**Powered hip and knee exoskeleton**

**Who needs it**
- University gait laboratories studying assistance in walking, climbing stairs and squatting. Each orders one, made for one named wearer.
- The product is a battery-powered exoskeleton with its own trousers. It drives both hips and both knees.

**Performance**
- Each driven joint: 15 N m peak, 8 N m continuous, 1,000 deg/s.
- Hip: 25 degrees back to 100 forward. Knee: straight to 115.
- The hip must also spread 30 degrees outward and turn 25 degrees either way.
- With the power off, the wearer can still walk.
- Two hours' use at 60 W average, from a 20 V supply.

**Size and wear**
- 7 kg complete.
- At most 600 mm wide on a standing wearer, to pass narrow doors.
- Trousers come off for washing without tools.

**Safety**
- The wearer can stop the drives by hand.
- Braking down stairs must not damage the electronics.

**Must fit**
- Wearer: 445 mm from hip to knee; thigh girth 565 mm at the top and 434 mm above the knee; calf girth 396 mm.
- The laboratory's 20 V, 3 Ah slide-on tool batteries, foot 50 mm wide.
- Its control computer, 85 x 56 mm, holes at 58 x 49; and its coprocessor, 100 x 80 mm, holes at 86 x 58.

**Surroundings**
- Dry indoor laboratories, 10 to 30 °C, under supervision.

**Volume and cost**
- Ten a year.
- Build cost of €12,000 or less, bought parts included.

**Maker**
- A small precision machine shop that also prints and sews.
- It cannot lay up carbon fibre or print nylon powder, and ten units a year will not pay for moulds.

# The design

### What the joints must deliver

Four joints need 15 N m for moments and 8 N m for long spells, yet must turn freely when dead. The 600 mm width leaves little room outside the hips, and 7 kg has to cover everything, because the wearer carries it all.

One way to lighten the legs is to put the motors on the back and pull the joints with cables. On a pulley of 49 mm radius, 15 N m needs 306 N of cable tension, and four joints driven both ways need eight cables. Their friction would resist the unpowered leg. I put a motor on each joint axis instead. The batteries and computers ride in a bought daypack.

### A flat drive that the leg can push back

A direct drive is the freest. My motor is a bought frameless outer-rotor kit with an 80 mm stator and an 8 mm stack, good for 1 N m continuous and 2 N m peak. Without gears, 15 N m would need about 7.5 times the stack, or 60 mm. Its active parts would weigh 7.5 x 173 g = 1.3 kg per joint, most of the mass budget over four joints. A 50:1 reducer with the same rotor would reflect (50/9)² = 31 times the inertia of a 9:1 stage. I choose 9:1.

One planetary stage does it: sun 12 teeth, three planets of 42, ring 96, module 0.5. The motor then gives 1.67 N m for the 15 N m peak and 0.89 N m for the 8 N m. At 1,000 deg/s it turns at 1,500 rpm. At 100 rpm/V that is 15 V of back-EMF on a 20 V supply.

The ring gear is 55 mm across and sits inside the stator's 60 mm bore, so the module is 98 mm across and 38.5 mm deep. Each sun mesh carries 1.67 / (3 x 0.003) = 185 N. Sun and planets are therefore case-hardened 16MnCr5, hobbed and ground; the ring is 42CrMo4.

A 40 x 51 x 5 crossed roller bearing carries the output. If the cuff strap, 77 mm below the knee, took the whole torque, it would pull with 195 N on a line 90 mm inboard of the bearing. With that tilting moment of 17.5 N m, the bearing sees 195 + 2 x 17.5 / 0.0455 = about 960 N, against 2.5 kN static. Housing, rear cover, flange and bell are 7075, turned and milled. To hold the €12,000, the same module serves all four joints, which saves set-ups and spares.

The encoder reads the rotor, so its reading repeats every 40 degrees of joint angle. The joints are zeroed with the wearer standing.

### Letting the hip spread without more hinges

The thigh must follow spread and twist while passing the drive moment. A hinge with an 8 mm pin and 3 mm walls is 14 mm thick, and twist needs a second one. Flat plates, stiff on edge and soft sideways, do both.

Carbon is outside the shop's reach. I lay the plates out for 40 degrees of spread, as a reserve over the brief's 30, and estimate 0.7% strain there. Aluminium 7075 yields at about that. Stainless 301 in super full hard temper springs back from about 0.9%. The upper plate is two leaves of 0.8 mm that slip on each other; a single 1.6 mm plate would strain twice as much at the same curvature. On edge, the 45 mm tongue has a section modulus of 517 mm³ at its stop window, so 15 N m makes 29 MPa.

Bending changes the distance from hip to knee. The tongue therefore slides in four acetal guides behind a 1 mm lower plate, with 68 mm of travel. Spread uses about 55 mm of that, so the plates are cut to the wearer's leg.

### Holding the leg through cloth

Force reaches the leg through 25 mm hook-and-loop straps sewn to woven trouser panels. Knit panels stretch over the joints. Each thigh has three rows of straps on flat rings, and each shin has four rows through slots in the strut. Every strap goes round a bar and presses shut on itself, so no tool is needed to free the trousers. The hip straps come off their wire rings in the same way, and the snaps at the waist open by hand too.

Shin struts, cuffs, pelvic wings and backplate are printed solid in PETG. At ten a year no mould pays, and each piece can follow one wearer. The wings and backplate carry the hips' reaction to the belt. I estimate 9 MPa in the backplate at 15 N m.

At the straight knee, a spur on the knee bracket meets a rubber buffer in an aluminium block. With the contact 39 mm from the axis, 15 N m makes 385 N there. The block's other end meets the bracket's rear edge at 120 degrees, with about 430 N.

At the hip, two 4 mm steel pins in the bracket catch the neck of the hip mount, at 28 degrees back and 115 forward. There 15 N m puts about 350 N on a pin and bends it with about 140 MPa.

### Power that comes back

Two tool batteries in parallel feed the drives and the control computer; a power bank feeds the coprocessor. Each battery has a diode, so braking energy cannot return to it. Above 25 V, a chopper puts a 1.5 ohm resistor across the rail. At the drivers' 30 V limit it takes 30² / 1.5 = 600 W. Both knees at 15 N m and 1,200 deg/s put in 628 W before motor and gear losses, so the margin depends on those losses.

The resistor bolts to the pack's folded aluminium tray, which is its heat sink. Two fans blow air past it and the boards. A stop button hangs on the right shoulder strap and drops the supply relay. There are no brakes, so the joints go limp. On stairs the wearer could then fall, so the instructions demand an overhead safety harness whenever the drives are on; its fit under the pack is to be tried.

### Cables, building and service

One 10 mm harness per leg leaves the pack, loops to the hip drive, follows the thigh and ends at the knee. It unplugs at two couplings under the pack. The pack's front zips off without disturbing it.

Each leg begins with its hip drive, which takes the hip bracket with its stop pins pressed in, the mount and the tongue plates. The knee module takes the lower plate, stop, bracket, cuff and shin strut. This group slides onto the tongue, and the guides are screwed on behind it. Wings, backplate and loaded pack form a second group. The legs bolt to the wings from inside, and the trousers follow.

### Check against the brief

- **Peak torque, 15 N m:** to be tested. The motor needs 1.67 of its 2 N m before gear loss, but I only estimate that the strapped strut stands the torque.
- **Continuous torque, 8 N m:** 0.89 of 1 N m, which leaves 11% for gear loss. Heating to be tested.
- **Speed, 1,000 deg/s:** 5 V of headroom at 20 V, but none at the 15 V where the relay drops out, so nearly empty batteries miss it. The motor needs a faster winding, or the relay a higher cut-off. Torque at that speed to be tested.
- **Hip and knee travel:** met, at -28 to 115 and 0 to 120 degrees for the -25 to 100 and 0 to 115 asked. From about 106 degrees forward, the front hip buckles press into the cloth of the waist. With software alone, a fault could overbend a joint, so all four ends have solid stops. I take the wearer's own limits as 30 degrees back and 120 forward at the hip, and 140 at the knee; they must be measured before the first use. A blow on the stops at full speed is to be tested.
- **Spread and turn:** laid out for 40 and 30 degrees. The plates need a bench test.
- **Walking unpowered:** 9:1 and no brake; drag to be tested.
- **Two hours at 60 W:** 108 Wh / 50 W = 2.2 h from the batteries and 22 Wh / 10 W = 2.2 h from the power bank. To be tested, as conversion losses and ageing will eat the margin. So a larger power bank is needed, and the buyer must be asked whether batteries may be changed midway.
- **Mass, 7 kg:** missed. In kg, I estimate drives 2.20, shell 1.40, pack 1.55, batteries 1.10, thighs 1.14, shins 0.70 and clothing 0.65, or 8.7 together. Steel plates and solid prints are part of the price of this shop's means. I see no cheap way to shed 1.7 kg, so the buyer must be asked whether 8.7 kg will do.
- **Width, 600 mm:** met, at about 505 mm over the harness at the hip clips.
- **Fit:** met for the named wearer (445 mm from hip to knee, girths 565, 434 and 396 mm), the batteries (50.6 mm between the rails for 50) and both computers (standoffs at 58 x 49 and 86 x 58 mm). Another leg length needs new thigh plates.
- **Washing:** met; straps and snaps open by hand.
- **Hand stop:** met by the button on the shoulder strap.
- **Braking:** not shown, as 628 W before losses exceeds 600 W. The losses must be worked out, and the resistance lowered if they fall short; its 6.3 A fuse must also stand 20 A pulses. Then to be tested at full speed on both knees.
- **Surroundings:** dry rooms allow open plugs and unsealed drives; heat in the pack at 30 °C is to be tested. With 15 W of braking I estimate 65 °C at the thermostat, but the computer fades braking out from 62 °C, so the resistor needs more cooling.
- **Cost:** not costed; parts and work must still be priced against the €12,000. One drive design, a bought daypack and mould-free parts serve it.

One more weak spot: with its knee end free, I estimate that the thigh strut buckles sideways at 7 N m. The drives may run at torque only when the device is strapped on. Every shin strap must be closed too, because the cuff is laid out for 60 N, not for the whole knee torque. So the drivers must start limited to 4 N m (the cuff's 60 N x 0.077 m is 4.6 N m) until the supervisor has checked the straps and released full torque; this limit isn't in the model yet.

The model below has no cure for the mass, which awaits the buyer's answer. It also still lacks the changes named above for speed at low charge, running time, the resistor's cooling and the starting torque limit. Before the release, the harness must be tried under the pack and the wearer's limits measured.

design.py (build123d, millimetres) builds the pieces and their assembly, and ends with product, the parts list, where each made piece names the folder of its shop programs. Its other words: bodies: what moves as one, the first standing still; joins: how the copies of a body hold; joints: a tree, each at 0 in the pose drawn; stops: copies that meet at the end of a range; loops: pins that close a linkage; couples: gears, screws, belts and cables; cables: drawn only; order: each copy with the way it comes from, and how far; show: about six seconds of the product at work; stands: false if it is held, hung or bolted down; mounted: what a wall, door or bench holds; slings: cloth or cord fast to two bodies; limbs: a latch, tab or flap that bends as part of its piece; yearly: how many are made in a year; spec: the ratings, loads, sizes and flows of such a product; drives: what moves each axis; tools: tool points with their payload. Part 1 of 5:

FILE: design.py
"""Clothing-integrated exoskeleton with a quasi-direct drive on each hip and knee.

Leg pieces are drawn for the left leg: x to the rear, y up the link, z outward, origin on the joint's axis in the actuator's mounting face.
Pieces of the pelvis and the pack: x to the rear, y to the wearer's right, z up, origin midway between the hips.
"""
import functools
import math
from collections import namedtuple

from build123d import *


# ---------------------------------------------------------------- skeleton and pose
LEFT, RIGHT = 1, -1
HIP_HEIGHT = 900
HIP_HALF = 200  # centre plane to a hip actuator's mounting face
THIGH = 445
SHIN = 360
LEAN = 15  # the pelvis, forward
HIP_POSE = {LEFT: 57.5, RIGHT: 6}
KNEE_POSE = {LEFT: 54, RIGHT: 9}
HIP_RANGE, KNEE_RANGE = (-28, 115), (0, 120)  # with a solid stop at each end
SPREAD_RANGE, TWIST_RANGE = (-15, 40), (-30, 30)
FLEX_Y = -140
SLIDE_RANGE = (-40, 28)  # positive shortens the thigh; the spread takes -32 to 23, and the plates are cut to the wearer's length

# ---------------------------------------------------------------- screws
# Screws in metal threads are set with thread locker, those in acetal have a nylon patch; neither is drawn
CLEAR = {2: 2.4, 3: 3.4, 4: 4.5}
PITCH = {2: 0.4, 3: 0.5, 4: 0.7}
CAP_HEAD = {2: (3.8, 2, 1.5), 2.5: (4.5, 2.5, 2)}  # across, high, key
BUTTON_HEAD = {3: (5.7, 1.65, 2), 4: (7.6, 2.2, 2.5)}
HEX_NUT, THIN_NUT_T = {3: (5.5, 2.4, 4), 4: (7, 3.2, 5)}, 2  # across flats, high, high with its locking ring
SUNK_HEAD = 2.24  # times the thread, ISO 10642
INSERT_D, INSERT_L = 5, 6  # M4 insert; its knurl is melted into the hole and is not drawn
CLINCH_NUT, CLINCH_SHANK = {3: (4.2, 6.3, 1.5), 4: (5.4, 7.9, 2)}, 0.9  # hole, across, high
LEAD_IN = 0.4

# ---------------------------------------------------------------- actuator, 98 x 38.5; z = 0 is its mounting face
CASE_R, CASE_SPLIT, CASE_BACK, CASE_EDGE = 49, 21.5, 24.5, 1
CASE_BORE_R, CASE_FLOOR, CASE_LEDGE_R, CASE_LEDGE_Z = 44.2, 1.8, 39.5, 5.2
PILOT_R, PILOT_Z = 28, -2
MOUNT_R, MOUNT_ANGLES = 42.5, [22.5 + 45 * k for k in range(8)]  # eight M3 on an 85 circle, front and rear
CASE_SCREW_R, CASE_SCREW_Z, CORNERS = 46.3, 22.5, (45, 135, 225, 315)
REGISTER_PLAY, REGISTER_LEAD_IN = 0.03, 0.3  # the rear cover's spigot bears 1.4 deep, and lets the rotor tilt 0.05 degrees
DOWEL, DOWEL_AT, DOWEL_OUT, DOWEL_HOLE = (2.5, 6), (46.6, 39.5), 1.5, (2.6, 2)  # it clocks the rear cover: its size, radius and angle, and its hole there
SIDES = (0, 90, 180, 270)
WALL_BAY = (42.6, 10, 62)  # radius, width and angle of the bays that lighten the wall
FLOOR_BAY_ANGLE = 17  # the bays reach the floor between two mounting holes; one carries the phase leads
HUB_R, HUB_TOP, HUB_SHOULDER_R = 30, 15, 31.5
STATOR_R, STATOR_Z, STATOR_STACK, STATOR_YOKE_R, SLOTS = 40, 6, 8, 32.5, 36
TOOTH_W, COIL_W, COIL_END = 2.6, 5.2, 2
AIR_GAP, MAGNETS, MAGNET_W, IRON_R, ROTOR_R = 0.4, 42, 4.8, 42.2, 43.5
BELL_Z, BELL_SEAT_Z, BELL_TOP, BELL_HUB_R, BELL_END = 16.7, 18, 19, 5, 25
BELL_WINDOW_D, BELL_WINDOW_R, SIXTHS = 23, 27, (0, 60, 120, 180, 240, 300)
MODULE, SUN_TEETH, PLANET_TEETH, RING_TEETH, SHIFT, BACKLASH = 0.5, 12, 42, 96, 0.4, 0.04
RATIO = 1 + RING_TEETH / SUN_TEETH  # at 15 N m the sun has 1.7 N m, and each of its three meshes 185 N
ORBIT_R = MODULE * (SUN_TEETH + PLANET_TEETH) / 2
PLANET_ANGLES = (90, 210, 330)
PLANET_Z, PLANET_W, PLANET_HOLE_D, PLANET_HOLE_R = 5, 6, 3, 6.5
RING_R, RING_W, KEY_D, KEY_L, KEY_PLAY, KEY_ANGLES = 27.5, 7, 2.5, 6, 0.04, (0, 180)
# Tightened to 40 N m, the ring nut clamps the ring gear and the output bearing's outer ring on the housing's lip with 3.5 kN; 40 K of heat leave 2 kN.
NUT_D, NUT_PITCH, NUT_BORE, NUT_T, NUT_SLOT = 56, 0.75, 49.5, 4, (3, 1.2)  # the planets pass its bore; four slots take the socket
NUT_RELIEF_D, NUT_RELIEF_Z, NUT_RELIEF_W = 56.3, 10, 1.5  # above this the ring gear slides freely, and finds its keys before it is pressed
RING_PRESS, MAIN_PRESS, SUN_PRESS, SEAT_PRESS, JOURNAL_PRESS, BOND = 0.015, 0.01, 0.02, 0.01, 0.006, 0.06  # on the diameter
NIP = 0.1  # both rings of the output bearing stand so far out of their seats
PILOT_PLAY = 0.02  # the sun slips into its bearing with retaining compound, so that no press force passes the balls
MAIN_BEARING, MAIN_BEARING_Z = (40, 51, 5), -0.5  # bore, outside, width
GEAR_Z = MAIN_BEARING_Z + MAIN_BEARING[2]
SEAT_TOP, KEY_Z, NUT_Z = GEAR_Z - NIP, GEAR_Z + (RING_W - KEY_L) / 2, GEAR_Z + RING_W
FRONT_BEARING, REAR_BEARING, NEEDLE_BEARING, SHIM = (4, 9, 4), (10, 19, 5), (3, 6.5, 6), (3, 6, 0.5)  # 684, 6800, HK0306, DIN 988
FRONT_BEARING_Z, REAR_BEARING_Z = GEAR_Z - FRONT_BEARING[2], CASE_BACK - REAR_BEARING[2]
CASE_LIP_R, FRONT_RELIEF_D = 23.6, 7.5
OUTPUT_Z, OUTPUT_R, OUTPUT_HOLE_R = -2.5, 22, 14  # six M4 on a 28 circle
PIN_D, PIN_L, PIN_Z, PIN_LEAD_IN = 3, 20, -5.5, 0.3  # the planet pins are the flange's dowels too; a cupped punch sets how far they stand out
CAGE_Z, CAGE_TOP, CAGE_BORE_R, CAGE_POCKET_R = 11.6, 14.6, 6.5, 11.5
CAGE_SCREW_R, CAGE_SCREW_ANGLES = 16.5, (30, 150, 270)
SUN_TEETH_Z, SUN_SHANK_D, SUN_END, SUN_PIN_D, SUN_PIN_Z = (4.8, 11.5), 5, 20, 2, 14.5
SUN_SLOT = 1  # along the cross hole; the press mandrel's blade holds sun and bell in line by it
SENSOR_MAGNET, SENSOR_MAGNET_Z = (6, 2.5), 23
BACK_WEB_Z, BACK_BAY_Z, BACK_SPIGOT_Z, BACK_HUB_R, BACK_LIP_R = 23.2, 21.3, 19.5, 11.5, 7.6
WAVE_WASHER_OD, WAVE_WASHER_ID, WAVE_WASHER_T, WAVE_WASHER_HIGH = 18.6, 15.3, 0.25, 1  # 1.9 high when free, so 25 N on both rotor bearings
REAR_SEAT_PLAY, REAR_SEAT_Z = 0.01, CASE_BACK + WAVE_WASHER_HIGH  # the rear bearing floats
BACK_HUB_TOP = REAR_SEAT_Z + 1
LEAD_SLOT, LEAD_SLOT_Y = (15, 7), 16.5  # the phase plug passes it
PHASE_D, PHASE_PITCH, PHASE_BEND = 1.5, 1.8, 4.5  # PTFE leads
PHASE_FLOOR_Z, PHASE_WALL_Y, PHASE_ROOF_Z, PHASE_RISE_Y = 2.9, 46.6, 22.3, 15  # their way round the rotor
DUCT_W, DUCT_CHANNEL, DUCT_CLEAR, DUCT_PLAY = 10, 6, 0.8, 0.15
DRIVER_R, DRIVER_Z, BOARD_T, LEDGE_R = 26, 27.5, 1.6, 21.5
DRIVER_SCREW_R = 23.6
FET_H, FET_BANKS = 1, ((-11.5, 6), (11.5, 6))
DRIVER_NOTCH = 10  # for the phase leads
LID_R, LID_Z, LID_TOP, LID_ROOF, LID_SCREW_R, LID_SCREW_Z = 32, 26.5, 36, 34.8, 29, 33.5
LID_BAY = (27.6, 6, 52)
PORT_W = 22  # window for both plugs
POWER_PORT, CAN_PORT = (-4.5, 10.2, 5.2), (5.8, 7.5, 4.2)  # x, width, height: XT30 and 1.25 mm four-pin sockets
PORT_FACE, POWER_PLUG_L, CAN_PLUG_L = -30, 9, 6
PHASE_PORT, PHASE_PLUG_L = (0, 11.9, 5.2), 8  # MR30
PHASE_FACE = PHASE_RISE_Y - PHASE_BEND - PHASE_PLUG_L
CLIP_Z, CLIP_BORE = 9, 11  # the harness's middle over the driver cover
HIP_CLIP_TURN, KNEE_CLIP_TURN, MARKER_R = -30, -70, 20

# ---------------------------------------------------------------- brackets
BRACKET_T = 4
BOLT_SPAN, BOLT_ROWS = 50, (-62, -88)  # four M4 from a bracket to its strut
PAD_HALF, PAD_TOP, PAD_END, PAD_CORNER = 32, -53, -97, 6
HORN, HORN_R = (42, -56), 8  # the hip straps' studs
MOUNT_Z, MOUNT_DISC_R, MOUNT_HOLE_R, MOUNT_HOLE_ANGLES = -9, 37, 30, (30, 90, 150, 210, 270, 330)
BOSS_R = 21
EYE_Y, EYE_D, EYE_BORE, EYE_NECK, EYE_TURN = 68, 31, 25, 20, -8
HIP_STOP, HIP_STOP_R = (4, 8), 45  # the pins that catch the eye's neck: their size and radius; 15 N m put 350 N on one
KNEE_BRACKET_Z, KNEE_PAD_X = -8, 17
KNEE_REAR_EDGE = ((KNEE_PAD_X + PAD_HALF, PAD_TOP), (BOSS_R - 2, 0))  # of the knee bracket; it meets the stop when the knee is bent
STOP_ANGLE, STOP_INNER_R, STOP_T = 240, 29, 8  # the knee's stop; 15 N m put 385 N on it when straight, and 430 N when bent
STOP_SCREW_ANGLES, STOP_HOLE_D = MOUNT_ANGLES[2:5], 3.2
BUFFER_L, DOVETAIL_X, DOVETAIL = 17, 34, (8, 11, 4)  # dovetail: mouth, floor, depth
SENSOR_Y, SENSOR_BOX, SENSOR_EAR, SENSOR_EAR_T = -78, (26, 42, 18), 17, 4.6
IMU = (22, 37, 15)
IMU_PLUG, IMU_PLUG_Z = (15, 36, 10), 10.5

# ---------------------------------------------------------------- thigh strut; y from the hip
STRUT_X, STRUT_W = -12, 66
# Between rigid ends, a spread of 10 degrees strains the leaves by 0.16%, one of 25 by 0.45%, and one of 40 by 0.7%; their temper springs back from 0.9%.
# 15 N m on edge make 29 MPa. Held at the knee, the strut buckles sideways at 20 N m; strapped on its pad, which is how it is worn, at 27 to 40.
LEAF_T, LOWER_T = 0.8, 1  # the upper plate is laid up of two leaves that slip on each other
UPPER_T, LEAF_Z = 2 * LEAF_T, (-BRACKET_T - LEAF_T / 2, -BRACKET_T - 1.5 * LEAF_T)
TONGUE_W, TONGUE_NECK = 45, -129
TONGUE_END, ROOT_WINDOW = -350, (38, 22, 6)
SLIDE_PLAY = 0.15  # on each face of the tongue
CHANNEL_W, CHANNEL_T = TONGUE_W + 2 * SLIDE_PLAY, UPPER_T + 2 * SLIDE_PLAY
UPPER_Z = -BRACKET_T - UPPER_T
LOWER_Z = SLIDE_PLAY + LOWER_T - BRACKET_T  # the lower plate's outer face, which carries the knee actuator
GUIDE_Y, GUIDE_L = -261, 204
EDGE_X, EDGE_ROWS, STUD_ROWS = 27, (-97, -36, 36, 97), (-71, 0, 71)
SLIDE_GUIDE, GUIDE_RAMP, RAMP_DEPTH, RAMP_ANGLE = (63, 9, 5), 6.5, 4.7, 30
THIGH_PAD, LINER_T, LINER_SLOT = (STRUT_W, GUIDE_L + 6, 6), 1.5, (12, 6.2)  # width, length, corner; 30 N a strap press the thigh with 11 kPa
STOP_PIN_X, PLATE_SLOT, PLATE_SLOT_DROP = 5, (56, 5.4), 17
BUSH_D, BUSH_PLAY, BUSH_HEAD_D, BUSH_HEAD_T, BUSH_SLOT = 5, 0.4, 7, 3.2, (6, 1, 0.8)
BUSH_L = LOWER_T + CHANNEL_T + SLIDE_PLAY
GUIDE_Z = LOWER_Z - LOWER_T
LINER_Z = GUIDE_Z - SLIDE_GUIDE[2]
TIE_SLOT, TIE_SLOT_ROWS = (13, 3), (-368, -378, -388)
STRAP_RING_T, STRAP_RING_BAR, STRAP_RING_W = 3, 19, 37
MARKER_D, MARKER_H = 18, 5
THIGH_MARKER_Y, SHIN_MARKER_Y = -278, -222
MARKER_SEAT = 6.4  # the flat under the shin's marker

# ---------------------------------------------------------------- shin strut and cuff; y from the knee
CUFF_TAB_Z, CUFF_TAB_T = KNEE_BRACKET_Z - 8, 7.9  # 15 N m at the knee make 10 MPa in it; the bolts take up a tenth of printing tolerance
CUFF_ROOT_R, CUFF_RIM = 4, 3  # the fillet under the tab, and the rim along the bracket's front edge
SHIN_TILT, SHIN_FACE_Z, SHIN_T, SHIN_EDGE = 5, -16.5, 6, 1.2  # the strut's inner face leans in toward the ankle
SHIN_TIP_R = 17
STRUT_ON_BED = 45  # it lies across the printer's bed
SHIN_CROWN = ((-96, 8.5), (-150, 8), (-250, 7.2), (-345, 6.6))  # y, thickness in the middle
STRAP_SLOT, SLOT_BAR = (4, 27), 7  # 150 N of strap pull make 8 MPa in a bar
SHIN_TIE_Y, SHIN_TIE_SLOT, SHIN_TIE_SPAN = -146, (8, 2), 8
FRONT_SLOTS, REAR_SLOTS = (-124, -192, -260, -325), (-115, -184, -253, -320)
CUFF_ROWS = ((-52, 8, -85.5, 76), (-108, 13, -83, 72.5))  # y, centre x, centre z, radius
CUFF_END, CUFF_PAD_T, CUFF_PAD_ARC, CUFF_PAD_ROWS = 262, 4, (115, 235), (-76, -101)
CUFF_STRAP_Y, CUFF_SLOT_ANGLE, CUFF_BAR_R, CUFF_BAR_T = -77, 252, 69.3, 4
CUFF_END_R, CUFF_SCALLOP, CUFF_SCALLOP_ANGLES = 14, (22, 6), (135, 200)  # scallop: radius, depth
CUFF_POCKET, CUFF_POCKET_R, CUFF_POCKET_ANGLES = (15, 3, 24), 73, (126, 140, 154)

# ---------------------------------------------------------------- trousers and straps
CLOTH, WEBBING, STRAP_W = 0.8, 1.2, 25
# Seams are lapped flat and cover-stitched, knit under woven, so that no ridge lies under a strap; the free edges are sealed by the laser.
SEAM_ALLOWANCE = 10  # on each panel; those of seat and knee are cut but not drawn
SEAM_LAP = 2 * SEAM_ALLOWANCE
THIGH_CONE = ((-165, -5, -107, 90), (-375, -22, -86, 69))  # y, centre x, centre z, radius
CALF_CONE = ((-72, 12, -88, 63), (-345, 12, -88, 39))
THIGH_WINDOW = ((-78, -76), (52, 26), 12)  # knit side panel: front edge and rear edge at top and bottom, depth of the bays between the straps
CALF_WINDOW = ((-24, -12), (52, 38), 10)
KNEE_BALL = (-5, -86, 60)  # centre x, centre z, radius
KNEE_HOLLOW = 0.2  # a degree of bend fills the hollow of the knee by so much
RUN_OUT, TRIM = 40, 4  # a knit tube's surface runs on so far past its seam, and is trimmed
TUCK = ((0, 2 * CLOTH), (25, 6), (55, 23), (95, 28), (135, 28))  # how far the knit has run into the woven leg, and how far inside it lies
SEAT_ROWS = ((0.3, 0.72, -108, 90, 100, 90, 90, 0.2), (0.65, 0.28, -140, 116, 150, 96, 116, 0.42))  # share of the way and of the bend, centre z; reach outward, inward, forward, back; crease a degree
WAIST_X, WAIST_DEPTH, WAIST_HALF, WAIST_SIDE_R, WAIST_Z = -9, 105, 173, 82, (48, 108)
BAND_T, BAND_Z, BAND_END = 2, (8, 96), 162  # its end, as an angle on the front of the waist
BELT_Z, BELT_W, BELT_SEAM = 64, 38, 156
BELT_FOLD, BELT_TAIL = 32, 105  # the free end runs back so far from the buckle, folds down and hangs
BELT_TAIL_CURL = {LEFT: (80, 12), RIGHT: (40, 50)}
BUCKLE = dict(width=43.5, thick=8.5, length=79, socket=49, window=12, bar=4, grip=10, depth=2.9, wall=1.5, mouth=7.5)  # side release, for 38 mm webbing
HIP_STRAP_W, HIP_STRAP_END, HIP_STRAP_DROP = 38, {-1: 190, 1: 5}, 98  # where it ends on the thigh, in front and behind
HIP_TAB_W, HIP_TAB_EDGE, HIP_TAB_L = 16, 10, 22  # width at the screw, cloth beyond it, and from the horn to the buckle
BAR_D, HIP_BUCKLE_SPAN = 3, 9  # the round bars of the buckles
LAYER = WEBBING + 0.5  # a strap that lies on itself, with the hooks or the pile between
ROW_NAME, WASHER = "ABCD", (4.3, 9, 0.8)
ZIP_ANGLE, ZIP_L, ZIP_W = 285, 235, 12  # on the inside of the calf
INSEAM_W = 4  # the taped seam above the zip
STRAP_TAB = 14  # the pull tab of a rear thigh strap
FRONT_STRAP_END, REAR_STRAP_END = 200, -15  # the straps reach at least so far round the leg, from the rear toward the outside
# Leg, cuff and hip straps are cut from self-engaging hook-and-loop webbing, which holds 8 N/cm2 in shear. A leg strap's lap holds
# 260 N on its bar, and still 160 N when both straps of a row are let out for 25 mm more girth.
STRAP_LAP, STRAP_SEAM, STRAP_HEM = 65, 6, 20  # the lap, how far the sewn end shows beyond it, and the sewn loop of the cuff strap

# ---------------------------------------------------------------- pelvic shell
# Wings and backplate are printed solid. A hip's 15 N m make 6.5 MPa in the wing and 9 in the backplate; the rated 9 N m, 4 and 5.5.
SHELL_T, SHELL_BACK, SHELL_CORNER, RIB_T = 6, 108, 78, 4
SHELL_HALF = HIP_HALF + MOUNT_Z - RIB_T
LAP_T = SHELL_T + RIB_T  # the rib runs on round the corner and under the backplate
SHELL_ROWS = ((60, 0), (110, 1.5), (160, 6), (210, 13.5))  # z, how far the side has come in
WING_R, WING_TOP, WING_ROOT, WING_LOW = 60, 205, 45, 74
WING_FRONT = ((-48, 36), (-8, 79), (36, 138), (76, 205))  # x, z
WING_RIB_R, WING_RIB = 46, ((-36, 28), (10, 72), (50, 130), (87, 205))
WING_ARCH, RIB_ARCH = ((-100, -42), (-60, 16), (-25, 58), (12, WING_LOW)), ((-112, -32), (-70, 26), (-32, 66), (12, WING_LOW + 6))  # over the buttock, seen across the corner
WING_SLOT_AT = (12, 88)
WING_EYE_D = 42  # under the hip pad, where the thigh bone stands out
WING_ON_BED = 8  # the slope of its top edge, on which it is printed
BACKPLATE_HALF, BACKPLATE_TOP, BACKPLATE_T = 98, 215, 7
BOSS_CELL, BOSS_PITCH = 16, 20.5  # the boss between the wings is a grid of ribs
LAP_SCREWS = [(y, z) for y in (60, 86) for z in (92, 186)]
PAD_T, HIP_PAD_R, LUMBAR_PAD = 6, 42, (88, 76, 114)  # the lumbar pad: width, height, z of its middle
SIDE_SNAP_X, SIDE_SNAP_Z, BACK_SNAP_Z, SNAP_D, SNAP_SCREW_L = 0, 56, 94, 14, 8.5  # the snaps only keep the trousers up
ANCHOR_X, ANCHOR_Z, ANCHOR_BOSS, ANCHOR_SPAN = 32, 72, (24, 48), 28  # where a waist band is screwed to its wing
ANCHOR_BAR = (14, 44, 3)

# ---------------------------------------------------------------- pack; on its trays x runs to the right, y up, z to the rear
PACK_X, PACK_PANEL_T, PACK_WALL = SHELL_BACK + RIB_T + BACKPLATE_T, 3, 1.5
PACK_ROWS = ((125, 92, 58), (160, 104, 66), (230, 110, 76), (310, 113, 92), (390, 113, 110), (460, 108, 114), (510, 96, 100), (542, 72, 70), (555, 45, 36))  # z, half width, depth
PACK_POCKET = (330, 70, 120)  # z, half width, half height
PACK_VENT_D, PACK_VENTS, STOP_LEAD_PORT = 10, [(x, 22) for x in (-18, 0, 18)], (24, 9)  # eyelets in its top, and the notch of the stop button's lead
PACK_OUTLET, PACK_OUTLET_Y = (104, 18), 536  # the air's way out, cut in the back panel behind the neck
PACK_ZIP, PACK_TOP_ZIP, HAUL_LOOP = (6, 1), (400, 30, 8), (22, 3)  # a zip's width and height; the top pocket's: y, z, slope; the loop's radius and cord
SHOULDER_STRAP = ((130, 48, 490, 50), (72, 70, 552, 55), (5, 88, 566, 55), (-58, 100, 525, 55), (-86, 116, 455, 52), (-56, 154, 398, 45), (11, 172, 350, 34), (62, 168, 276, 24), (128, 84, 226, 22))  # x, y, z, width
SHOULDER_TAIL, SHOULDER_TAIL_W, LADDER_LOCK = ((59, 171, 280), (79, 176, 230), (88, 174, 150), (82, 178, 70), (71, 185, -20)), 20, (31, 9, 30)
PENDANT_D, PENDANT_L = 28, 100
START_BUTTON, START_BUTTON_Z = (8, 3), -40
TRAY_T, TRAY_W, TRAY_Z, TRAY_ENDS = 1.2, 180, 4, (130, 500)  # folded sheet, with air behind it
TRAY_FACE, TRAY_BEND_R = TRAY_Z + TRAY_T, TRAY_T
TRAY_FLANGE = ((TRAY_ENDS[0], 11), (160, 20), (250, 20), (385, 11), (TRAY_ENDS[1], 11))  # y, height
SILL, SILL_LAP = (110, 47, 4), 2  # the tray's foot, bent up in a notch of the pack's floor: width, height, corner
SILL_Y = TRAY_ENDS[0] - TRAY_BEND_R - TRAY_T
FAN, FAN_HOLES, FAN_BORE, FAN_HUB, FAN_ARM, FAN_BLADES, FANS_AT = (40, 10), (32, 32), 37.4, 21, (3.8, 2), 7, ((-33, 25), (9, 25))
GRILLE = (14.7, 7.5, 52)  # radius, width and angle of the slots under a fan
SWITCH_RIM, SWITCH_CUT, SWITCH_DEPTH, SWITCH_TAB, SWITCH_TABS, SWITCH_AT = (15, 21, 2), (13, 19.2), 12.5, (4.8, 0.8, 7.5), (0, 7), (42, 32)
TRAY_TONGUE = (150, 20)  # it sits in a sleeve of the daypack, behind the shoulder straps
TRAY_WINDOWS = [((-54, 292), (34, 74)), ((34, 292), (70, 74)), ((0, 362), (148, 36)), ((-52, 448), (44, 80)), ((52, 448), (44, 80)), ((0, 438), (32, 84)),
                ((0, 505), (120, 17)), ((0, 225), (116, 36))]  # middle, size
TRAY_SCREWS = [(x, y) for x in (-78, 78) for y in (141, 203)]
TRAY_SPACER, TRAY_COLLAR = (4.3, 8, PACK_PANEL_T), (4.3, 16, TRAY_Z)
STANDOFF, BOARD_HOLE_D = (2.5, 4.2, 8), 2.7  # thread, outside, length
POWER_BOARD, POWER_BOARD_AT, POWER_BOARD_HOLES = (146, 76), (0, 210), (138, 68)
COMPUTER, COMPUTER_AT, COMPUTER_HOLES = (56, 85), (-54, 295), (49, 58)  # Raspberry Pi
HAT_Z = 12.6  # the CAN board over the computer
HAT_TERMINALS, HAT_TERMINAL_Y = {"left": -14, "computer": -4.5, "sense": 5, "right": 14.5}, -37
COPROCESSOR, COPROCESSOR_AT, COPROCESSOR_HOLES = (100, 80), (34, 293), (86, 58)  # Jetson Nano
ETHERNET_JACK, USB_JACK, SUPPLY_JACK = (16, 21, 13.5), (14, 17, 16), (9, 14, 11)
COMPUTER_JACK, COPROCESSOR_JACKS = (-18, 44.5, BOARD_T + 7), ((-28, 40, BOARD_T + 7), (32, 40, BOARD_T + 6.5))  # the middles of their mouths
ETHERNET_PLUG, USB_PLUG, SUPPLY_PLUG = ((14, 22, 10), (11.7, 14, 8)), ((8, 28, 16), (4.5, 12, 12)), ((10, 28), (5.5, 9.5))  # grip and nose: RJ45, USB-A on edge, barrel
BATTERY, BATTERY_FOOT, BATTERY_AT = (112, 75, 44), (70, 50, 9), ((-53, 444), (53, 444))
TERMINAL_W, BLADE_SPAN = 30, 20
CATCH_X, CATCH = -25, (6, 20, 0.7)  # the battery's sprung latch reaches through the tray; drawn nearly pressed in
RAIL_W, RAIL_LIP, DOCK_PLAY = 5, 3, 0.3
DOCK_T, DOCK_W, DOCK_ENDS = 3, 168, (388, 498)
DOCK_SCREWS = [(way * x, y) for x, y in ((77, 395), (21, 491)) for way in (-1, 1)]
POWER_BANK, POWER_BANK_AT, POWER_BANK_PORT_Z, POCKET_WALL = (24, 76, 48), (0, 457), 28, (2.5, 14)  # on edge between the batteries
RESISTOR, RESISTOR_FOOT, RESISTOR_HOLES, RESISTOR_LUG, RESISTOR_AT = (49, 16, 15), (9, 28, 2.5), (39.7, 21.4), 35, (-16, 155)
THERMOSTAT_D, THERMOSTAT_H, THERMOSTAT_SPAN, THERMOSTAT_EAR_T, THERMOSTAT_AT = 16, 11, 24, 0.7, (38, 154)
THERMOSTAT_TABS, THERMOSTAT_TOP = 12, 20
PROBE_LUG, PROBE_D, PROBE_L = (3.2, 6.5, 0.5), 4, 17  # under a screw of the thermostat
POWER_SOCKETS = {"battery 1": (20, 32, 5), "battery 2": (46, 32, 5), "left leg": (-58, -32, 5), "right leg": (58, -32, -5), "computer": (-56, 32, 5), "resistor": (-10, -32, 5),
                 "thermostat": (-10, 33, 2.5), "stop": (0, 33, 2.5), "sense": (-34, 3, 2), "left sensors": (13, -33, 2), "right sensors": (22, -33, 2),
                 "main switch": (9.5, 25.5, 2.5), "fan 1": (-60, -19, 2.5), "fan 2": (-50, -19, 2.5)}  # pin 1 and pitch
HARNESS_D = 10
P_CLIP_W, P_CLIP_T, P_CLIP_SCREW, P_CLIP_END, P_CLIP_Y = 10, 1.2, 13, 18, 156
HARNESS_EXIT = (62, TRAY_FACE + P_CLIP_T + HARNESS_D / 2)  # y, distance from the pack's back
POWER_COUPLING, SIGNAL_COUPLING, COUPLING_LEADS = (16, 24, 8), (12, 24, 7), 14  # each leg unplugs under the pack
COUPLING_AT, COUPLING_TILT = (92, 20), 15  # y, distance from the pack's back
INSOLE_L, INSOLE_T = 280, 3
INSOLE_AT = {LEFT: (-275, -110, 0), RIGHT: (132, 110, 0)}


# ================================================================ shared shapes
ON_FLOOR = (Align.CENTER, Align.CENTER, Align.MIN)
HANGING = (Align.CENTER, Align.CENTER, Align.MAX)


def polar(r, angle, about=(0, 0)):
    return about[0] + r * math.cos(math.radians(angle)), about[1] + r * math.sin(math.radians(angle))


def circle_of(r, angles, z=0):
    return [(*polar(r, angle), z) for angle in angles]


def grid_of(at, span):
    return [(at[0] + i * span[0] / 2, at[1] + j * span[1] / 2) for i in (-1, 1) for j in (-1, 1)]


def between(a, b, share):
    return tuple(p + (q - p) * share for p, q in zip(a, b))


def eased(rows, steps):
    """More rows, on a smooth curve through the given ones."""
    ends = [between(rows[0], rows[1], -1), *rows, between(rows[-1], rows[-2], -1)]
    return [tuple(q + (r - p) * t / 2 + (2 * p - 5 * q + 4 * r - s) * t ** 2 / 2 + (3 * q - p - 3 * r + s) * t ** 3 / 2 for p, q, r, s in zip(*ends[k:k + 4]))
            for k in range(len(rows) - 1) for t in (step / steps for step in range(steps))] + [rows[-1]]


def cone_at(cone, y):
    """Centre x, centre z and radius of a trouser leg at y."""
    return between(*cone, (y - cone[0][0]) / (cone[1][0] - cone[0][0]))[1:]


def turned(*profile):
    """A solid of revolution about z from (radius, z) corners."""
    with BuildPart() as part:
        with BuildSketch(Plane.XZ):
            Polygon(*profile, align=None)
        revolve(axis=Axis.Z)
    return part.part


def tube(bore, outside, z0, z1):
    return turned((bore / 2, z0), (outside / 2, z0), (outside / 2, z1), (bore / 2, z1))


def in_place(shape, place=Location(), mirrored=None):
    """The shape as a piece in new coordinates, mirrored about a plane if one is given."""
    with BuildPart() as part:
        add(shape.moved(place))
        if mirrored:
            mirror(about=mirrored, mode=Mode.REPLACE)
    return part.part


def other_hand(shape):
    return in_place(shape, mirrored=Plane.YZ)


def bays(r, width, angle):
    """Four curved slots, one toward each side."""
    with BuildSketch() as sketch:
        for middle in SIDES:
            with BuildLine(mode=Mode.PRIVATE) as line:
                CenterArc((0, 0), r, middle - angle / 2, angle)
            SlotArc(line.edge(), width)
    return sketch.sketch


def sunk_hole(d, depth):
    """The room of an ISO 10642 screw whose head lies flush in z = 0."""
    head = SUNK_HEAD * d / 2
    return turned((0, 0), (0, -depth), (CLEAR[d] / 2, -depth), (CLEAR[d] / 2, CLEAR[d] / 2 - head), (head, 0))


def gear_outline(teeth, shift, addendum=1, dedendum=1.25, backlash=BACKLASH):
    """Involute teeth of 20 degrees, the first on +x."""
    pitch, pressure = MODULE * teeth / 2, math.radians(20)
    base, tip, root = pitch * math.cos(pressure), pitch + MODULE * (addendum + shift), pitch - MODULE * (dedendum - shift)
    thick = MODULE * (math.pi / 2 + 2 * shift * math.tan(pressure)) - backlash

    def half(r):
        roll = math.acos(min(base / r, 1))
        return math.degrees(thick / (2 * pitch) + math.tan(pressure) - pressure - math.tan(roll) + roll)

    foot, step, edges = max(base, root), 360 / teeth, []
    for middle in (k * step for k in range(teeth)):
        for way in (-1, 1):
            edges.append(Edge.make_three_point_arc(*(polar(r, middle + way * half(r)) for r in (foot, (foot + tip) / 2, tip))))
            if foot > root:
                edges.append(Edge.make_line(*(polar(r, middle + way * half(r)) for r in (root, foot))))
        edges.append(Edge.make_line(polar(tip, middle - half(tip)), polar(tip, middle + half(tip))))
        edges.append(Edge.make_line(polar(root, middle + half(root)), polar(root, middle + step - half(root))))
    face = Face(Wire.combine(edges)[0])
    return face if face.normal_at().Z > 0 else -face


def course(*wraps):
    """The middle line of a strap drawn taut round circles (x, y, r): r > 0 anticlockwise, r < 0 clockwise, r = 0 a point.
    Each leg is (x, y, heading, length, r), straight where r = 0."""
    legs, last = [], None
    for (ax, ay, ar), (bx, by, br) in zip(wraps, wraps[1:]):
        apart = math.hypot(bx - ax, by - ay)
        heading = math.degrees(math.atan2(by - ay, bx - ax) - math.asin(max(-1, min(1, (br - ar) / apart))))
        if ar:
            sweep = (heading - last) * math.copysign(1, ar) % 360
            legs.append((*polar(ar, last - 90, (ax, ay)), last, math.radians(sweep) * abs(ar), ar))
        straight = math.sqrt(max(apart ** 2 - (br - ar) ** 2, 0))
        if straight > 0.01:
            legs.append((*polar(ar, heading - 90, (ax, ay)), heading, straight, 0))
        last = heading
    return legs


def course_length(legs):
    return sum(leg[3] for leg in legs)


def along(legs, run, left=0):
    """The point so far along a course and so far to its left."""
    for x, y, heading, length, r in legs:
        if run <= length + 1e-6:
            break
        run -= length
    if not r:
        return polar(left, heading + 90, polar(run, heading, (x, y)))
    return polar(r - left, heading - 90 + math.degrees(run / r), polar(r, heading + 90, (x, y)))


def webbing(legs, width=STRAP_W, thick=WEBBING):
    """A strap of one width on its course."""
    with BuildPart() as strap:
        with BuildSketch():
            with BuildLine():
                for leg in legs:
                    for left in (-thick / 2, thick / 2):
                        start, middle, end = (along([leg], share * leg[3], left) for share in (0, 0.5, 1))
                        ThreePointArc(start, middle, end) if leg[4] else Line(start, end)
                for run in (0, course_length(legs)):
                    Line(along(legs, run, -thick / 2), along(legs, run, thick / 2))
            make_face()
        extrude(amount=width / 2, both=True)
    return strap.part


def band(legs, thick, edges):
    """A shaped strip on its course; edges: (run, lower edge, upper edge) where its outline turns."""
    def section(run):
        a, b = next((a, b) for a, b in zip(edges, edges[1:]) if run <= b[0] + 1e-6)
        _, low, high = between(a, b, (run - a[0]) / (b[0] - a[0]))
        return Wire.make_polygon([(*along(legs, run, way * thick / 2), z) for way, z in ((-1, low), (1, low), (1, high), (-1, high))])

    knots = sorted({round(run, 6) for run in [edge[0] for edge in edges] + [course_length(legs[:k]) for k in range(len(legs))]})
    with BuildPart() as strip:
        for a, b in zip(knots, knots[1:]):
            add(Solid.make_loft([section(a + (b - a) * k / 6) for k in range(7)]))
    return strip.part


# A fold follows a flat of this length. It turns a strap to the left about a line that is skewed from square; without a turn it only sets the width.
Fold = namedtuple("Fold", "flat width turn r skew", defaults=(0, 0, 0))


def fold_length(fold):
    return math.radians(abs(fold.turn)) * fold.r / math.cos(math.radians(fold.skew))


def round_fold(fold, share=1):
    """From where a fold begins to this share of it; x runs along the strap and z across it."""
    r, drift = math.copysign(fold.r, fold.turn), polar(fold_length(fold), fold.skew)[1]
    return Rot(0, fold.skew, 0) * Pos(0, r, share * drift) * Rot(0, 0, share * fold.turn) * Pos(0, -r) * Rot(0, -fold.skew, 0)


def after(folds):
    """Where a strap that starts at the origin along x has come to."""
    return functools.reduce(lambda place, fold: place * Pos(fold.flat, 0) * round_fold(fold), folds, Location())


def folded(folds):
    """A strap that slants or is folded over."""
    def section(k, share):
        place, half = after(folds[:k]) * Pos(folds[k].flat, 0) * round_fold(folds[k], share), folds[k].width / 2
        lean = half * math.tan(math.radians(folds[k].skew))
        return Wire.make_polygon([(place * Pos(v * lean, u * WEBBING / 2, v * half)).position for u, v in ((-1, -1), (1, -1), (1, 1), (-1, 1))])

    with BuildPart() as strap:
        for k, fold in enumerate(folds):
            if fold.flat:
                add(Solid.make_loft([section(k - 1, 1), section(k, 0)], ruled=True))
            if fold.turn:
                add(Solid.make_loft([section(k, step / 10) for step in range(11)]))
    return strap.part


LOOP_R = (BAR_D + WEBBING) / 2


def round_bar(flat, width, way):
    """The folds that take a strap round a buckle's bar and back onto itself; way: 1 to the left."""
    slope = math.sqrt(0.5)
    return [Fold(flat, width, way * 225, LOOP_R), Fold(2 * LOOP_R - LAYER / slope, width, -way * 45, LOOP_R)]


# ================================================================ standard parts
def screw(d, length, head, key, neck=0):
    """head: the corners of its profile, from the shank outward and up."""
    top = head[-1][1]
    with BuildPart() as part:
        add(turned((0, -length), (0.38 * d, -length), (d / 2, 0.12 * d - length), (d / 2, neck), *head, (0, top)))
        with BuildSketch(Plane.XY.offset(top)):
            RegularPolygon(key / 2, 6, major_radius=False)
        extrude(amount=-0.33 * d, mode=Mode.SUBTRACT)
    return part.part


def make_cap_screw(d, length):
    across, high, key = CAP_HEAD[d]
    return screw(d, length, [(across / 2, 0), (across / 2, 0.9 * high), (0.46 * across, high)], key)


def make_button_screw(d, length):
    across, high, key = BUTTON_HEAD[d]
    return screw(d, length, [(across / 2, 0), (across / 2, 0.15 * high), (0.45 * across, 0.42 * high), (0.35 * across, 0.76 * high), (0.22 * across, high)], key)


def make_sunk_screw(d, length):
    return screw(d, length, [(SUNK_HEAD * d / 2, 0)], BUTTON_HEAD[d][2], neck=(1 - SUNK_HEAD) * d / 2)


def make_clinch_nut(d):
    hole, across, high = CLINCH_NUT[d]
    return turned((d / 2, -CLINCH_SHANK), (hole / 2, -CLINCH_SHANK), (hole / 2, 0), (across / 2, 0), (across / 2, high), (d / 2, high))


def make_nut(d, high):
    with BuildPart() as nut:
        with BuildSketch():
            RegularPolygon(HEX_NUT[d][0] / 2, 6, major_radius=False, rotation=30)
        extrude(amount=high)
        Hole(d / 2)
    return nut.part


def make_lock_nut(d):
    """ISO 10511."""
    flats, high, whole = HEX_NUT[d]
    with BuildPart() as nut:
        add(make_nut(d, high))
        add(turned((d / 2, high), (0.47 * flats, high), (0.4 * flats, whole), (d / 2, whole)))
    return nut.part


def make_insert():
    return tube(4, INSERT_D, -INSERT_L, 0)


def make_washer(bore, outside, thick):
    return tube(bore, outside, 0, thick)


def make_pin(d, length):
    with BuildPart() as pin:
        Cylinder(d / 2, length, align=ON_FLOOR)
        chamfer(pin.edges().filter_by(GeomType.CIRCLE), min(0.1 * d, 0.25))
    return pin.part


def make_spring_pin():
    """ISO 8752, drawn as squeezed in its hole."""
    with BuildPart() as pin:
        add(make_pin(SUN_PIN_D, 2 * BELL_HUB_R))
        Hole(0.3 * SUN_PIN_D)
        Box(0.24, SUN_PIN_D, 2 * BELL_HUB_R, align=(Align.CENTER, Align.MIN, Align.MIN), mode=Mode.SUBTRACT)
    return pin.part


def make_wave_washer():
    wave = (WAVE_WASHER_HIGH - WAVE_WASHER_T) / 2
    rims = [Edge.make_spline([(*polar(d / 2, angle), wave + polar(wave, 3 * angle)[0]) for angle in range(0, 360, 10)], periodic=True) for d in (WAVE_WASHER_ID, WAVE_WASHER_OD)]
    with BuildPart() as washer:
        extrude(Face.make_surface_from_curves(*rims), WAVE_WASHER_T, dir=(0, 0, 1))
    return washer.part


def make_p_clip():
    """Drawn screwed shut; the harness runs along y, the screw stands toward +x."""
    axis = HARNESS_D / 2 + P_CLIP_T
    with BuildPart() as clip:
        with BuildSketch(Plane.XZ):
            Rectangle(P_CLIP_END, 2 * P_CLIP_T, align=(Align.MIN, Align.MIN))
            with Locations((0, axis)):
                Circle(axis)
                Circle(HARNESS_D / 2, mode=Mode.SUBTRACT)
        extrude(amount=P_CLIP_W / 2, both=True)
        fillet(clip.edges().filter_by(Axis.Z).group_by(Axis.X)[-1], 4)
        with Locations((P_CLIP_SCREW, 0)):
            Hole(4.4 / 2)
    return clip.part


def make_ball_bearing_ring(size, outer):
    bore, outside, width = size
    if not outer:
        return tube(bore, bore + 0.32 * (outside - bore), 0, width)
    with BuildPart() as ring:
        add(tube(bore + 0.37 * (outside - bore), outside, 0, width))
        chamfer(ring.edges().filter_by(GeomType.CIRCLE).group_by(SortBy.RADIUS)[-1], 0.3)
    return ring.part


def make_roller_bearing_ring(outer):
    """The row of crossed rollers is a ridge on the inner ring."""
    bore, outside, width = MAIN_BEARING
    pitch, ridge, middle, c = (bore + outside) / 4, 1.4, width / 2, 0.25
    if outer:
        seat, lip = outside / 2, pitch + 0.25
        return turned((lip, 0), (seat - c, 0), (seat, c), (seat, width - c), (seat - c, width), (lip, width), (lip, middle + ridge), (lip + ridge, middle), (lip, middle - ridge))
    seat, lip = bore / 2, pitch - 0.25
    return turned((seat + c, 0), (lip, 0), (lip, middle - ridge), (pitch + 0.2, middle - ridge), (pitch + 0.2 + ridge, middle), (pitch + 0.2, middle + ridge),
                  (lip, middle + ridge), (lip, width), (seat + c, width), (seat, width - c), (seat, c))


def make_needle_cup():
    bore, outside, width = NEEDLE_BEARING
    with BuildPart() as cup:
        add(tube(bore + 0.6, outside, 0, width))
        chamfer(cup.edges().filter_by(GeomType.CIRCLE).group_by(SortBy.RADIUS)[-1], 0.3)
        add(tube(0, outside - 1, 0.5, width - 0.5), mode=Mode.SUBTRACT)
    return cup.part


def make_needles():
    bore, outside, width = NEEDLE_BEARING
    needle = (outside - 1 - bore) / 2
    with BuildPart() as needles:
        add(tube(bore + 0.6 * needle, bore + 1.5 * needle, 0.6, width - 0.6))
        with Locations((0, 0, width / 2)):
            with PolarLocations((bore + needle) / 2, 6):
                Cylinder(needle / 2 - 0.01, width - 2)
    return needles.part


# ================================================================ actuator
def motor_housing_profile(thread_d=NUT_D):
    seat, thread, relief, c, lead = (MAIN_BEARING[1] - MAIN_PRESS) / 2, thread_d / 2, NUT_RELIEF_D / 2, LEAD_IN, REGISTER_LEAD_IN
    low, high, mouth = NUT_RELIEF_Z, NUT_RELIEF_Z + NUT_RELIEF_W, NUT_D / 2 + lead
    return [(CASE_LIP_R, PILOT_Z), (PILOT_R - c, PILOT_Z), (PILOT_R, PILOT_Z + c), (PILOT_R, 0), (CASE_R - CASE_EDGE, 0), (CASE_R, CASE_EDGE),
            (CASE_R, CASE_SPLIT - c), (CASE_R - c, CASE_SPLIT), (CASE_BORE_R + lead, CASE_SPLIT), (CASE_BORE_R, CASE_SPLIT - lead),
            (CASE_BORE_R, CASE_LEDGE_Z), (CASE_LEDGE_R, CASE_LEDGE_Z), (CASE_LEDGE_R, CASE_FLOOR), (HUB_SHOULDER_R, CASE_FLOOR),
            (HUB_SHOULDER_R, STATOR_Z), (HUB_R, STATOR_Z), (HUB_R, HUB_TOP - c), (HUB_R - c, HUB_TOP), (mouth, HUB_TOP), (thread, HUB_TOP - mouth + thread),
            (thread, high), (relief, high), (relief, low), (RING_R + lead, low), (RING_R, low - lead),
            (RING_R, SEAT_TOP), (seat + c, SEAT_TOP), (seat, SEAT_TOP - c), (seat, MAIN_BEARING_Z), (CASE_LIP_R, MAIN_BEARING_Z)]


def make_motor_housing():
    with BuildPart() as housing:
        add(turned(*motor_housing_profile()))
        for z, angle in ((CASE_LEDGE_Z, WALL_BAY[2]), (CASE_FLOOR, FLOOR_BAY_ANGLE)):
            with BuildSketch(Plane.XY.offset(z)):
                add(bays(*WALL_BAY[:2], angle))
            extrude(amount=CASE_SPLIT, mode=Mode.SUBTRACT)
        with Locations(*circle_of(RING_R, KEY_ANGLES, HUB_TOP)):
            Hole((KEY_D + KEY_PLAY) / 2, HUB_TOP - KEY_Z)
        with Locations(*circle_of(MOUNT_R, MOUNT_ANGLES, CASE_LEDGE_Z)):
            Hole(3 / 2, CASE_LEDGE_Z)  # M3
        with Locations(*circle_of(CASE_SCREW_R, CORNERS, CASE_SPLIT)):
            Hole(2 / 2, 6)  # M2
            Hole(1.6 / 2, 7.5)
        with Locations((*polar(*DOWEL_AT), CASE_SPLIT)):
            Hole((DOWEL[0] - 0.02) / 2, DOWEL[1] - DOWEL_OUT)
            Hole((DOWEL[0] - 0.2) / 2, DOWEL[1] - DOWEL_OUT + 0.8)
    return housing.part


def ring_nut_profile():
    bore, outside, c = NUT_BORE / 2, NUT_D / 2, LEAD_IN
    return [(bore, 0), (outside - c, 0), (outside, c), (outside, NUT_T - c), (outside - c, NUT_T), (bore + c, NUT_T), (bore, NUT_T - c)]


def make_ring_nut():
    with BuildPart() as nut:
        add(turned(*ring_nut_profile()))
        with Locations((0, 0, NUT_T)):
            with PolarLocations(NUT_D / 2, len(SIDES)):
                Box(NUT_D / 4, *NUT_SLOT, align=HANGING, mode=Mode.SUBTRACT)
    return nut.part

def rear_cover_profile():
    seat, spigot, c, lead = (REAR_BEARING[1] + REAR_SEAT_PLAY) / 2, CASE_BORE_R - REGISTER_PLAY / 2, LEAD_IN, REGISTER_LEAD_IN
    return [(BACK_LIP_R, REAR_SEAT_Z), (seat, REAR_SEAT_Z), (seat, BACK_SPIGOT_Z + c), (seat + c, BACK_SPIGOT_Z), (BACK_HUB_R, BACK_SPIGOT_Z),
            (BACK_HUB_R, BACK_WEB_Z), (CASE_LEDGE_R, BACK_WEB_Z), (CASE_LEDGE_R, BACK_SPIGOT_Z), (spigot - lead, BACK_SPIGOT_Z), (spigot, BACK_SPIGOT_Z + lead),
            (spigot, CASE_SPLIT), (CASE_R - c, CASE_SPLIT), (CASE_R, CASE_SPLIT + c), (CASE_R, CASE_BACK - c), (CASE_R - c, CASE_BACK),
            (LID_R, CASE_BACK), (LID_R, LID_Z), (DRIVER_R - 0.05, LID_Z), (DRIVER_R - 0.05, DRIVER_Z - c), (DRIVER_R - 0.05 - c, DRIVER_Z),
            (LEDGE_R, DRIVER_Z), (LEDGE_R, CASE_BACK), (BACK_HUB_R, CASE_BACK), (BACK_HUB_R, BACK_HUB_TOP), (BACK_LIP_R, BACK_HUB_TOP)]


def make_rear_cover():
    with BuildPart() as cover:
        add(turned(*rear_cover_profile()))
        for z, angle in ((BACK_BAY_Z, WALL_BAY[2]), (BACK_WEB_Z, FLOOR_BAY_ANGLE)):
            with BuildSketch(Plane.XY.offset(z)):
                add(bays(*WALL_BAY[:2], angle))
            extrude(amount=BACK_SPIGOT_Z - z, mode=Mode.SUBTRACT)
        with Locations((*polar(*DOWEL_AT), CASE_SPLIT)):
            Cylinder(DOWEL_HOLE[0] / 2, DOWEL_HOLE[1], align=ON_FLOOR, mode=Mode.SUBTRACT)
        with BuildSketch(Plane.XY.offset(BACK_WEB_Z)):
            with Locations((0, LEAD_SLOT_Y)):
                SlotOverall(*LEAD_SLOT)
        extrude(amount=CASE_BACK - BACK_WEB_Z, mode=Mode.SUBTRACT)
        with Locations(*circle_of(MOUNT_R, MOUNT_ANGLES, CASE_BACK)):
            Hole(3 / 2)  # M3
        with Locations(*circle_of(CASE_SCREW_R, CORNERS, CASE_BACK)):
            CounterBoreHole(CLEAR[2] / 2, 2, CASE_BACK - CASE_SCREW_Z)
        with Locations(*circle_of(LID_SCREW_R, CORNERS), *circle_of(DRIVER_SCREW_R, CORNERS)):
            Hole(2 / 2)  # M2
    return cover.part


def driver_cover_profile():
    return [(0, LID_ROOF), (DRIVER_R, LID_ROOF), (DRIVER_R, LID_Z + LEAD_IN), (DRIVER_R + LEAD_IN, LID_Z), (LID_R, LID_Z),
            (LID_R, LID_TOP - 0.6), (LID_R - 0.6, LID_TOP), (0, LID_TOP)]


def make_driver_cover():
    with BuildPart() as cover:
        add(turned(*driver_cover_profile()))
        with BuildSketch(Plane.XY.offset(LID_Z)):
            add(bays(*LID_BAY))
            with Locations((0, -LID_R)):
                Rectangle(PORT_W, 12)
        extrude(amount=LID_ROOF - LID_Z, mode=Mode.SUBTRACT)
        with Locations(*circle_of(LID_SCREW_R, CORNERS, LID_TOP)):
            CounterBoreHole(CLEAR[2] / 2, 2, LID_TOP - LID_SCREW_Z)
    return cover.part


def output_flange_profile():
    journal, seat, c = (MAIN_BEARING[0] + JOURNAL_PRESS) / 2, (FRONT_BEARING[1] - SEAT_PRESS) / 2, LEAD_IN
    return [(0, OUTPUT_Z), (OUTPUT_R - c, OUTPUT_Z), (OUTPUT_R, OUTPUT_Z + c), (OUTPUT_R, MAIN_BEARING_Z), (journal, MAIN_BEARING_Z), (journal, SEAT_TOP - c),
            (journal - c, SEAT_TOP), (seat + c, SEAT_TOP), (seat, SEAT_TOP - c), (seat, FRONT_BEARING_Z), (FRONT_RELIEF_D / 2, FRONT_BEARING_Z),
            (FRONT_RELIEF_D / 2, FRONT_BEARING_Z - 1), (0, FRONT_BEARING_Z - 1)]


def make_output_flange():
    with BuildPart() as flange:
        add(turned(*output_flange_profile()))
        with Locations(*circle_of(OUTPUT_HOLE_R, SIXTHS)):
            Hole(4 / 2)  # M4
        with Locations(*circle_of(CAGE_SCREW_R, CAGE_SCREW_ANGLES)):
            Hole(3 / 2)  # M3
        with Locations(*[Pos(at) * Rot(180, 0, 0) for at in circle_of(ORBIT_R, PLANET_ANGLES, OUTPUT_Z)]):
            CounterSinkHole((PIN_D - 0.02) / 2, PIN_D / 2 + PIN_LEAD_IN, counter_sink_angle=90)
    return flange.part


def planet_cage_profile():
    c = LEAD_IN
    return [(CAGE_POCKET_R, GEAR_Z), (OUTPUT_R, GEAR_Z), (OUTPUT_R, CAGE_TOP - c), (OUTPUT_R - c, CAGE_TOP), (CAGE_BORE_R + c, CAGE_TOP),
            (CAGE_BORE_R, CAGE_TOP - c), (CAGE_BORE_R, CAGE_Z), (CAGE_POCKET_R, CAGE_Z)]


def make_planet_cage():
    """Its three legs clamp the output bearing's inner ring against the flange's rim."""
    with BuildPart() as cage:
        add(turned(*planet_cage_profile()))
        with BuildSketch(Plane.XY.offset(GEAR_Z)):
            with Locations((0, 0), *circle_of(ORBIT_R, PLANET_ANGLES)):
                Circle(CAGE_POCKET_R)
        extrude(amount=CAGE_Z - GEAR_Z, mode=Mode.SUBTRACT)
        with Locations(*[Pos(at) * Rot(180, 0, 0) for at in circle_of(ORBIT_R, PLANET_ANGLES, CAGE_Z)]):
            CounterSinkHole((PIN_D + 0.02) / 2, PIN_D / 2 + PIN_LEAD_IN, counter_sink_angle=90)
        with Locations(*circle_of(CAGE_SCREW_R, CAGE_SCREW_ANGLES, CAGE_TOP)):
            add(sunk_hole(3, CAGE_TOP), mode=Mode.SUBTRACT)
    return cage.part


def rotor_bell_profile():
    bore, pocket, rim, c = SUN_SHANK_D / 2, (SENSOR_MAGNET[0] + 0.1) / 2, IRON_R - BOND / 2, LEAD_IN
    journal, shoulder, foot = (REAR_BEARING[0] + JOURNAL_PRESS) / 2, BELL_HUB_R + 1.2, SUN_TEETH_Z[1]
    return [(bore, foot + c), (bore + c, foot), (BELL_HUB_R - c, foot), (BELL_HUB_R, foot + c), (BELL_HUB_R, BELL_Z), (rim - c, BELL_Z), (rim, BELL_Z + c),
            (rim, BELL_SEAT_Z), (ROTOR_R, BELL_SEAT_Z), (ROTOR_R, BELL_TOP - c), (ROTOR_R - c, BELL_TOP), (shoulder, BELL_TOP), (shoulder, REAR_BEARING_Z), (journal, REAR_BEARING_Z),
            (journal, BELL_END - c), (journal - c, BELL_END), (pocket, BELL_END), (pocket, SENSOR_MAGNET_Z), (bore, SENSOR_MAGNET_Z)]


def make_rotor_bell():
    with BuildPart() as bell:
        add(turned(*rotor_bell_profile()))
        with Locations(*circle_of(BELL_WINDOW_R, SIXTHS)):
            Hole(BELL_WINDOW_D / 2)
        with Locations((0, 0, SUN_PIN_Z)):
            Cylinder(SUN_PIN_D / 2, 3 * BELL_HUB_R, rotation=(0, 90, 0), mode=Mode.SUBTRACT)
    return bell.part


def sun_profile():
    journal, shank, c = (FRONT_BEARING[0] - PILOT_PLAY) / 2, (SUN_SHANK_D + SUN_PRESS) / 2, LEAD_IN
    return [(0, FRONT_BEARING_Z), (journal - c, FRONT_BEARING_Z), (journal, FRONT_BEARING_Z + c), (journal, GEAR_Z), (shank, GEAR_Z),
            (shank, SUN_END - c), (shank - c, SUN_END), (0, SUN_END)]


def make_sun():
    with BuildPart() as sun:
        add(turned(*sun_profile()))
        with BuildSketch(Plane.XY.offset(SUN_TEETH_Z[0])):
            add(gear_outline(SUN_TEETH, SHIFT))
        extrude(amount=SUN_TEETH_Z[1] - SUN_TEETH_Z[0])
        with Locations((0, 0, SUN_PIN_Z)):
            Cylinder(SUN_PIN_D / 2, 2 * SUN_SHANK_D, rotation=(0, 90, 0), mode=Mode.SUBTRACT)
        with Locations((0, 0, SUN_END)):
            Box(2 * SUN_SHANK_D, SUN_SLOT, SUN_SLOT, align=HANGING, mode=Mode.SUBTRACT)
    return sun.part


def make_planet():
    with BuildPart() as planet:
        with BuildSketch():
            add(gear_outline(PLANET_TEETH, -SHIFT))
        extrude(amount=PLANET_W)
        with Locations((0, 0, PLANET_W)):
            CounterSinkHole((NEEDLE_BEARING[1] - SEAT_PRESS) / 2, NEEDLE_BEARING[1] / 2 + LEAD_IN, counter_sink_angle=90)
        with Locations(*circle_of(PLANET_HOLE_R, SIXTHS)):
            Hole(PLANET_HOLE_D / 2)
    return planet.part


def ring_gear_opening():
    return gear_outline(RING_TEETH, -SHIFT, addendum=1.25, dedendum=1, backlash=-BACKLASH)


def make_ring_gear():
    with BuildPart() as ring:
        Cylinder(RING_R + RING_PRESS / 2, RING_W, align=ON_FLOOR)
        chamfer(ring.edges().filter_by(GeomType.CIRCLE), LEAD_IN)
        with BuildSketch():
            add(ring_gear_opening())
            with Locations(*circle_of(RING_R, KEY_ANGLES)):
                Circle((KEY_D + KEY_PLAY) / 2)
        extrude(amount=RING_W, mode=Mode.SUBTRACT)
    return ring.part


def make_stator():
    with BuildPart() as stator:
        with BuildSketch():
            Circle(STATOR_R)
            Circle(STATOR_R - 1, mode=Mode.SUBTRACT)
            with PolarLocations(STATOR_R, SLOTS, 180 / SLOTS):
                Rectangle(4, 1.6, mode=Mode.SUBTRACT)  # slot mouths
            with PolarLocations((STATOR_YOKE_R + STATOR_R - 1) / 2, SLOTS):
                Rectangle(STATOR_R - STATOR_YOKE_R, TOOTH_W)
            Circle(STATOR_YOKE_R)
            Circle(HUB_R + BOND / 2, mode=Mode.SUBTRACT)
        extrude(amount=STATOR_STACK)
    return stator.part


def make_windings():
    inner, outer = STATOR_YOKE_R + 0.2, STATOR_R - 1.3
    with BuildPart() as coil:
        with BuildSketch(Plane.YZ.offset(inner)):
            with Locations((0, STATOR_STACK / 2)):
                RectangleRounded(COIL_W, STATOR_STACK + 2 * COIL_END, COIL_END)
                Rectangle(TOOTH_W, STATOR_STACK, mode=Mode.SUBTRACT)
        extrude(amount=outer - inner)
    with BuildPart() as windings:
        with PolarLocations(0, SLOTS):
            add(coil.part)
        add(tube(2 * inner - 1.4, 2 * inner + 1, 0.4 - COIL_END, -0.4))  # the jumpers from coil to coil
    return windings.part


def make_magnet_ring():
    low, face = STATOR_Z - 0.2, STATOR_R + AIR_GAP
    with BuildPart() as ring:
        add(tube(2 * IRON_R, 2 * ROTOR_R, low, BELL_SEAT_Z))
        with BuildSketch(Plane.XY.offset(low)):
            with PolarLocations(face, MAGNETS):
                Rectangle(IRON_R - face + 0.2, MAGNET_W, align=(Align.MIN, Align.CENTER))
        extrude(amount=STATOR_STACK + 0.4)
    return ring.part
